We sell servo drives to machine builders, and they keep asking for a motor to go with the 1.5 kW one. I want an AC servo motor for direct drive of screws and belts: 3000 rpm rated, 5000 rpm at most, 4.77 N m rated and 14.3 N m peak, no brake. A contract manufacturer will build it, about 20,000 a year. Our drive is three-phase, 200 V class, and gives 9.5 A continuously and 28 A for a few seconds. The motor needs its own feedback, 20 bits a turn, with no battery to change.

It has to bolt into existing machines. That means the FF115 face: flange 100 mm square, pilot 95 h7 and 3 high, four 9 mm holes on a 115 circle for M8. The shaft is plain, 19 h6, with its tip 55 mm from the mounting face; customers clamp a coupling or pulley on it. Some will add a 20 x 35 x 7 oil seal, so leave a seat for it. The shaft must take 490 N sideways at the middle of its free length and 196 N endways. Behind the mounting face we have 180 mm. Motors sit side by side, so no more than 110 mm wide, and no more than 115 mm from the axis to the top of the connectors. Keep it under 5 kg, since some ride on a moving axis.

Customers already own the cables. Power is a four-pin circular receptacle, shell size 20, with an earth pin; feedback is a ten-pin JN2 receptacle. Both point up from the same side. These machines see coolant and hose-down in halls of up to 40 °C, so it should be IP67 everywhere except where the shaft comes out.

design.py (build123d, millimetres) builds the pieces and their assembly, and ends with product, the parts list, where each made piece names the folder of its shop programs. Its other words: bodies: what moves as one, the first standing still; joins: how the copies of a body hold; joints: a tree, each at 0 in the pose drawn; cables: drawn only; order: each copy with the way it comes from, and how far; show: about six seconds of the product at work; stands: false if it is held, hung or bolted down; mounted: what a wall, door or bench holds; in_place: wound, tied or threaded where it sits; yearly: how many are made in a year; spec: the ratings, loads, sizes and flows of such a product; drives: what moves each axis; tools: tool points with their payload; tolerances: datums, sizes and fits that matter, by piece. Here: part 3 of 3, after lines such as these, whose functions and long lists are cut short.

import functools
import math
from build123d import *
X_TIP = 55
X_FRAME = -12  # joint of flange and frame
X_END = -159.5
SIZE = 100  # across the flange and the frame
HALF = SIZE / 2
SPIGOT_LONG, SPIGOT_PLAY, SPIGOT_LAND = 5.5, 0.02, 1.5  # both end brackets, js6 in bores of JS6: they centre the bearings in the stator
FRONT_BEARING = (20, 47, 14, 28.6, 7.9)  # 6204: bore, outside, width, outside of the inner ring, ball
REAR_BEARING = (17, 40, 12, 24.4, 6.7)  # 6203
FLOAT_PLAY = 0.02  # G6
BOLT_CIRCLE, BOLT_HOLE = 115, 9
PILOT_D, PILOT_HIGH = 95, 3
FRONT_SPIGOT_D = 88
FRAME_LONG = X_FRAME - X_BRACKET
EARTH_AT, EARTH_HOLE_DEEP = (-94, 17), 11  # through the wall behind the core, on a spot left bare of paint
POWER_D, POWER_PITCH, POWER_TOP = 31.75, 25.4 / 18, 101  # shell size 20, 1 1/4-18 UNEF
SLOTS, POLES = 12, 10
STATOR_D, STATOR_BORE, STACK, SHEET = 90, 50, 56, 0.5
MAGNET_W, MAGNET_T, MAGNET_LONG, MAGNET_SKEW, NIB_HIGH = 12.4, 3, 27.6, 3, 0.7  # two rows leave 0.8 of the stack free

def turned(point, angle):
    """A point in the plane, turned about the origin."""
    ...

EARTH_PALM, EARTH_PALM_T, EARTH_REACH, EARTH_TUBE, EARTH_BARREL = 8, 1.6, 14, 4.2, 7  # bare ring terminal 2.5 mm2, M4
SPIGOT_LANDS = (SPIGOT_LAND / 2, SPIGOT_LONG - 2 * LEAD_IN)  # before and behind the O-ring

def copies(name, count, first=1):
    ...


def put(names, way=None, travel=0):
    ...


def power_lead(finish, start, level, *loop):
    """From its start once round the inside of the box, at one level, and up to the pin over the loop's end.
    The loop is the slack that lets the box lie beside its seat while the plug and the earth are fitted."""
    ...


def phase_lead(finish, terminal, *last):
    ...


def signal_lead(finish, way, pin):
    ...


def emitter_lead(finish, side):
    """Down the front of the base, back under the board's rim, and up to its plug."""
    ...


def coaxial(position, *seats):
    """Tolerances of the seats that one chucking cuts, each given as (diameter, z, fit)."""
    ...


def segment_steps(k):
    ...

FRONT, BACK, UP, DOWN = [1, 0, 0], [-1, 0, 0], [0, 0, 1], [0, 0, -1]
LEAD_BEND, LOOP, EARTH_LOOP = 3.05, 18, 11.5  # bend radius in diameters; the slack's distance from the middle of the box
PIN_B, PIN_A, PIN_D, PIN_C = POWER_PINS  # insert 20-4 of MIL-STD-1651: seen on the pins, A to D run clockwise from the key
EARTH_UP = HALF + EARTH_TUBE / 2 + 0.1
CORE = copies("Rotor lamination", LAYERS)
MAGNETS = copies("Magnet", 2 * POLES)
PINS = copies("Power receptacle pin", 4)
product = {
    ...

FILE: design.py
    # 4 x 27 turns a phase and 0.55 mWb a pole give 0.585 N m/A: 8.2 A rated, 24.6 A peak; 3000 rpm rated, 5000 at most
    "drives": [{"joint": "shaft", "by": ["Coil-1", "Magnet-1"], "rated": 4.77, "peak": 14.3, "speed": 30000, "brake": False}],
    "tools": [{"on": "Shaft-1", "at": [X_TIP / 2, 0, HALF], "payload_kg": 50}],
    # Supply. The servo drive is a unit of its own; it holds the fuses, the inverter, the overload trip and the safe torque off.
    #   Motor rail: three phases from the drive, 200 V class, 8.2 A (24.6 A for seconds). Pins A, B, C -> red, white and black leads of 1.5 mm2
    #     -> phase plug -> the header's three terminals (25 A) -> connection board -> four coils in series a phase -> star point.
    #   Earth: pin D -> green lead of 1.5 mm2 -> ring terminal -> its own screw in the frame.
    #   Encoder rail: 5 V, 0.2 A at most, from the drive. Five contacts (5 V, 0 V, data +, data -, frame ground) -> harness plug -> encoder board.
    #   Emitter: 25 mA from the detector's light control on the encoder board -> emitter plug -> two leads.
    #   Each receptacle and the emitter come to the motor with their leads soldered on at the bench; the other ends are crimped into keyed plugs, the earth's into its ring.
    #   There is no brake, fan, temperature sensor or stop button.
    "cables": [
        phase_lead("red plastic", 2, (LOOP, LOOP), (PIN_A[0], LOOP), PIN_A),
        phase_lead("white plastic", 1, (LOOP, PIN_B[1]), PIN_B),
        phase_lead("black plastic", 0, (LOOP, PIN_C[1]), PIN_C),
        power_lead("green plastic", (EARTH_AT[0] + EARTH_REACH - 4, EARTH_AT[1], EARTH_UP), EARTH_UP,
                   (EARTH_LOOP, EARTH_AT[1]), (EARTH_LOOP, -LOOP), (PIN_D[0], -LOOP), PIN_D),
        *[signal_lead(f"{colour} plastic", way, pin) for way, (colour, pin) in enumerate((("red", 3), ("black", 4), ("blue", 8), ("purple", 5), ("green", 6)))],
        emitter_lead("red plastic", -1),
        emitter_lead("black plastic", 1),
    ],
    "order": [
        *[{"group": f"segment {k + 1}", "steps": segment_steps(k)} for k in range(SLOTS)],
        {"group": "connection ring", "steps": [put("Connection board-1"), put(["Phase header-1", *copies("Phase terminal", 3)], BACK, 10)]},
        # the segments are closed round a mandrel and welded; a comb holds the coil ends upright for the board; then the whole is dipped and baked
        {"group": "wound stator", "steps": [
            put("@segment 1"), *[put(f"@segment {k + 1}", FRONT, 80) for k in range(1, SLOTS)], put(copies("Phase separator", SLOTS), FRONT, 80), put("@connection ring", BACK, 15)]},
        {"group": "rotor stack", "steps": [put(CORE[0]), *[put(sheet, BACK, 3) for sheet in CORE[1:]]]},
        # the rear bearing is pressed on last, by its inner ring, while the shaft stands on an anvil
        {"group": "rotor core", "steps": [
            put("Shaft-1"), put("Balance ring-1", BACK, 110), put("Core key-1", [0, 1, 0], 15), put("@rotor stack", BACK, 105),
            *[put(name, [0, *turned((1, 0), 360 / POLES * k + MAGNET_SKEW * (0.5 - k // POLES))], 15) for k, name in enumerate(MAGNETS)],
            put("Balance ring-2", BACK, 50), {"put": ["Magnet band-1"], "in_place": "wound"}, put(["Rear bearing inner ring-1", "Rear bearing outer ring-1"], BACK, 40)]},
        # the rotor is pressed in by its stub, while a sleeve through the seal's seat backs the front bearing's inner ring
        {"group": "front end", "steps": [
            put("Front flange-1"), put("Front O-ring-1", BACK, 20), put(["Front bearing inner ring-1", "Front bearing outer ring-1"], BACK, 30),
            put("Bearing retainer-1", BACK, 15), put(copies("Retainer screw", 4), BACK, 20),
            put("@rotor core", BACK, 90), put("Shaft circlip-1", FRONT, 70)]},
        {"group": "rear end", "steps": [put("Rear bracket-1"), put("Rear O-ring-1", FRONT, 15), put("Shim-1", FRONT, 25), put("Wave washer-1", FRONT, 25)]},
        # the O-ring, with silicone grease, goes over the thread on a thin sleeve, and enters the box on the receptacle
        {"group": "sealed receptacle", "steps": [put(["Power receptacle shell-1", "Power receptacle insert-1", *PINS]), put("Receptacle O-ring-1", UP, 30)]},
        {"group": "power box", "steps": [
            put("Connector box-1"), put("@sealed receptacle", DOWN, 60),
            put(copies("Receptacle screw", 4), DOWN, 40), put(copies("Box sleeve", 4), UP, 40), put("Box gasket-1", DOWN, 10)]},
        # the pair is bonded onto the hub with epoxy, in a sleeve that keeps it in line and under a weight that sets its preload
        {"group": "spindle", "steps": [put("Encoder hub-1"), *[put([f"Encoder bearing inner ring-{k}", f"Encoder bearing outer ring-{k}"], FRONT, 15) for k in (2, 1)]]},
        {"group": "fitted board", "steps": [put("Encoder board-1"), put(["Harness header-1", "Emitter header-1"], BACK, 10)]},
        # in a clean room: the shim is picked by a depth gauge, the disc centred under a camera, and the finished unit calibrated against a master
        {"group": "encoder", "steps": [
            put("Encoder base-1"), put(copies("Board dowel", 2), BACK, 10), put("Emitter-1", FRONT, 15), put("@spindle", BACK, 20),
            put("Gap shim-1", BACK, 10), put("Code disc-1", BACK, 10), put("@fitted board", BACK, 15), put(copies("Encoder screw", 3), BACK, 15),
            put("Emitter plug-1", BACK, 10), put("Encoder tether-1", FRONT, 10), put(copies("Tether screw", 2), FRONT, 15)]},
        {"group": "lid and gasket", "steps": [put("Encoder lid-1"), put("Lid gasket-1", FRONT, 10)]},
        put("Frame-1"), put("@wound stator", BACK, 100), put("Stator pin-1", [0, 1, 0], 10), put("Bracket dowel-1", BACK, 10),
        put("@front end", FRONT, 130), put(copies("Flange screw", 4), FRONT, 30),
        put("@rear end", BACK, 40), put(copies("Bracket screw", 4), BACK, 30),
        put("Phase plug-1", UP, 20), put("Earth terminal-1", UP, 10), put("Earth washer-1", UP, 10), put("Earth screw-1", UP, 15),
        put("@power box", UP, 30), put(copies("Box screw", 4), UP, 50),
        put("@encoder", BACK, 25), put("Hub screw-1", BACK, 25), put(copies("Post screw", 2), BACK, 35),
        put("Housing gasket-1", BACK, 40), put("Encoder housing-1", BACK, 45), put(copies("Housing screw", 4), BACK, 45),
        put("Receptacle gasket-1", UP, 10), put(["Encoder receptacle body-1", "Encoder receptacle barrel-1"], UP, 20), put(copies("Encoder receptacle screw", 4), UP, 20), put("Harness plug-1", BACK, 20),
        put("@lid and gasket", BACK, 15), put(copies("Lid screw", 4), BACK, 15),
        put(["Rating label-1", "Warning label-1"], [0, -1, 0], 10),
    ],
    "show": [
        {"move": {"shaft": 90}, "seconds": 0.8}, {"move": {"shaft": 270}, "seconds": 1}, {"move": {"shaft": 0}, "seconds": 1.2},
        {"move": {"shaft": 1440}, "seconds": 3, "steady": True},
    ],
    "tolerances": {  # these seats centre the bearings in the stator's bore, and the pilot centres the shaft in the machine
        "Frame": {"features": coaxial(0.02, (STATOR_D, SPIGOT_LONG - FRAME_LONG, "JS6"), (FRONT_SPIGOT_D, -SPIGOT_LONG, "JS6"))},
        "Front flange": {"features": coaxial(0.02, (FRONT_BEARING[1], X_FRAME, "H7"), *[(FRONT_SPIGOT_D - SPIGOT_PLAY, X_FRAME - z, "js6") for z in SPIGOT_LANDS])
                                     + coaxial(0.04, (PILOT_D, PILOT_HIGH / 2, "h7"))},
        "Rear bracket": {"features": coaxial(0.025, (REAR_BEARING[1] + FLOAT_PLAY, 0, "H7"), *[(STATOR_D - SPIGOT_PLAY, z, "js6") for z in SPIGOT_LANDS])},
    },
    "stands": False,
    "mounted": ["Front flange-1"],
    "spec": {
        "size": [X_TIP - X_END, SIZE, HALF + POWER_TOP], "grams": 4540, "volts": 200, "watts": 1500,
        "mates": [["Front flange-1", f"PCD {BOLT_CIRCLE}"]],
        "loads": [{"on": "Shaft-1", "newtons": 490, "way": DOWN, "at": [X_TIP / 2, 0, HALF]}, {"on": "Shaft-1", "newtons": 196, "way": BACK, "at": [X_TIP, 0, HALF]},
                  {"joint": "shaft", "newton_metres": 14.3}],
    },
}
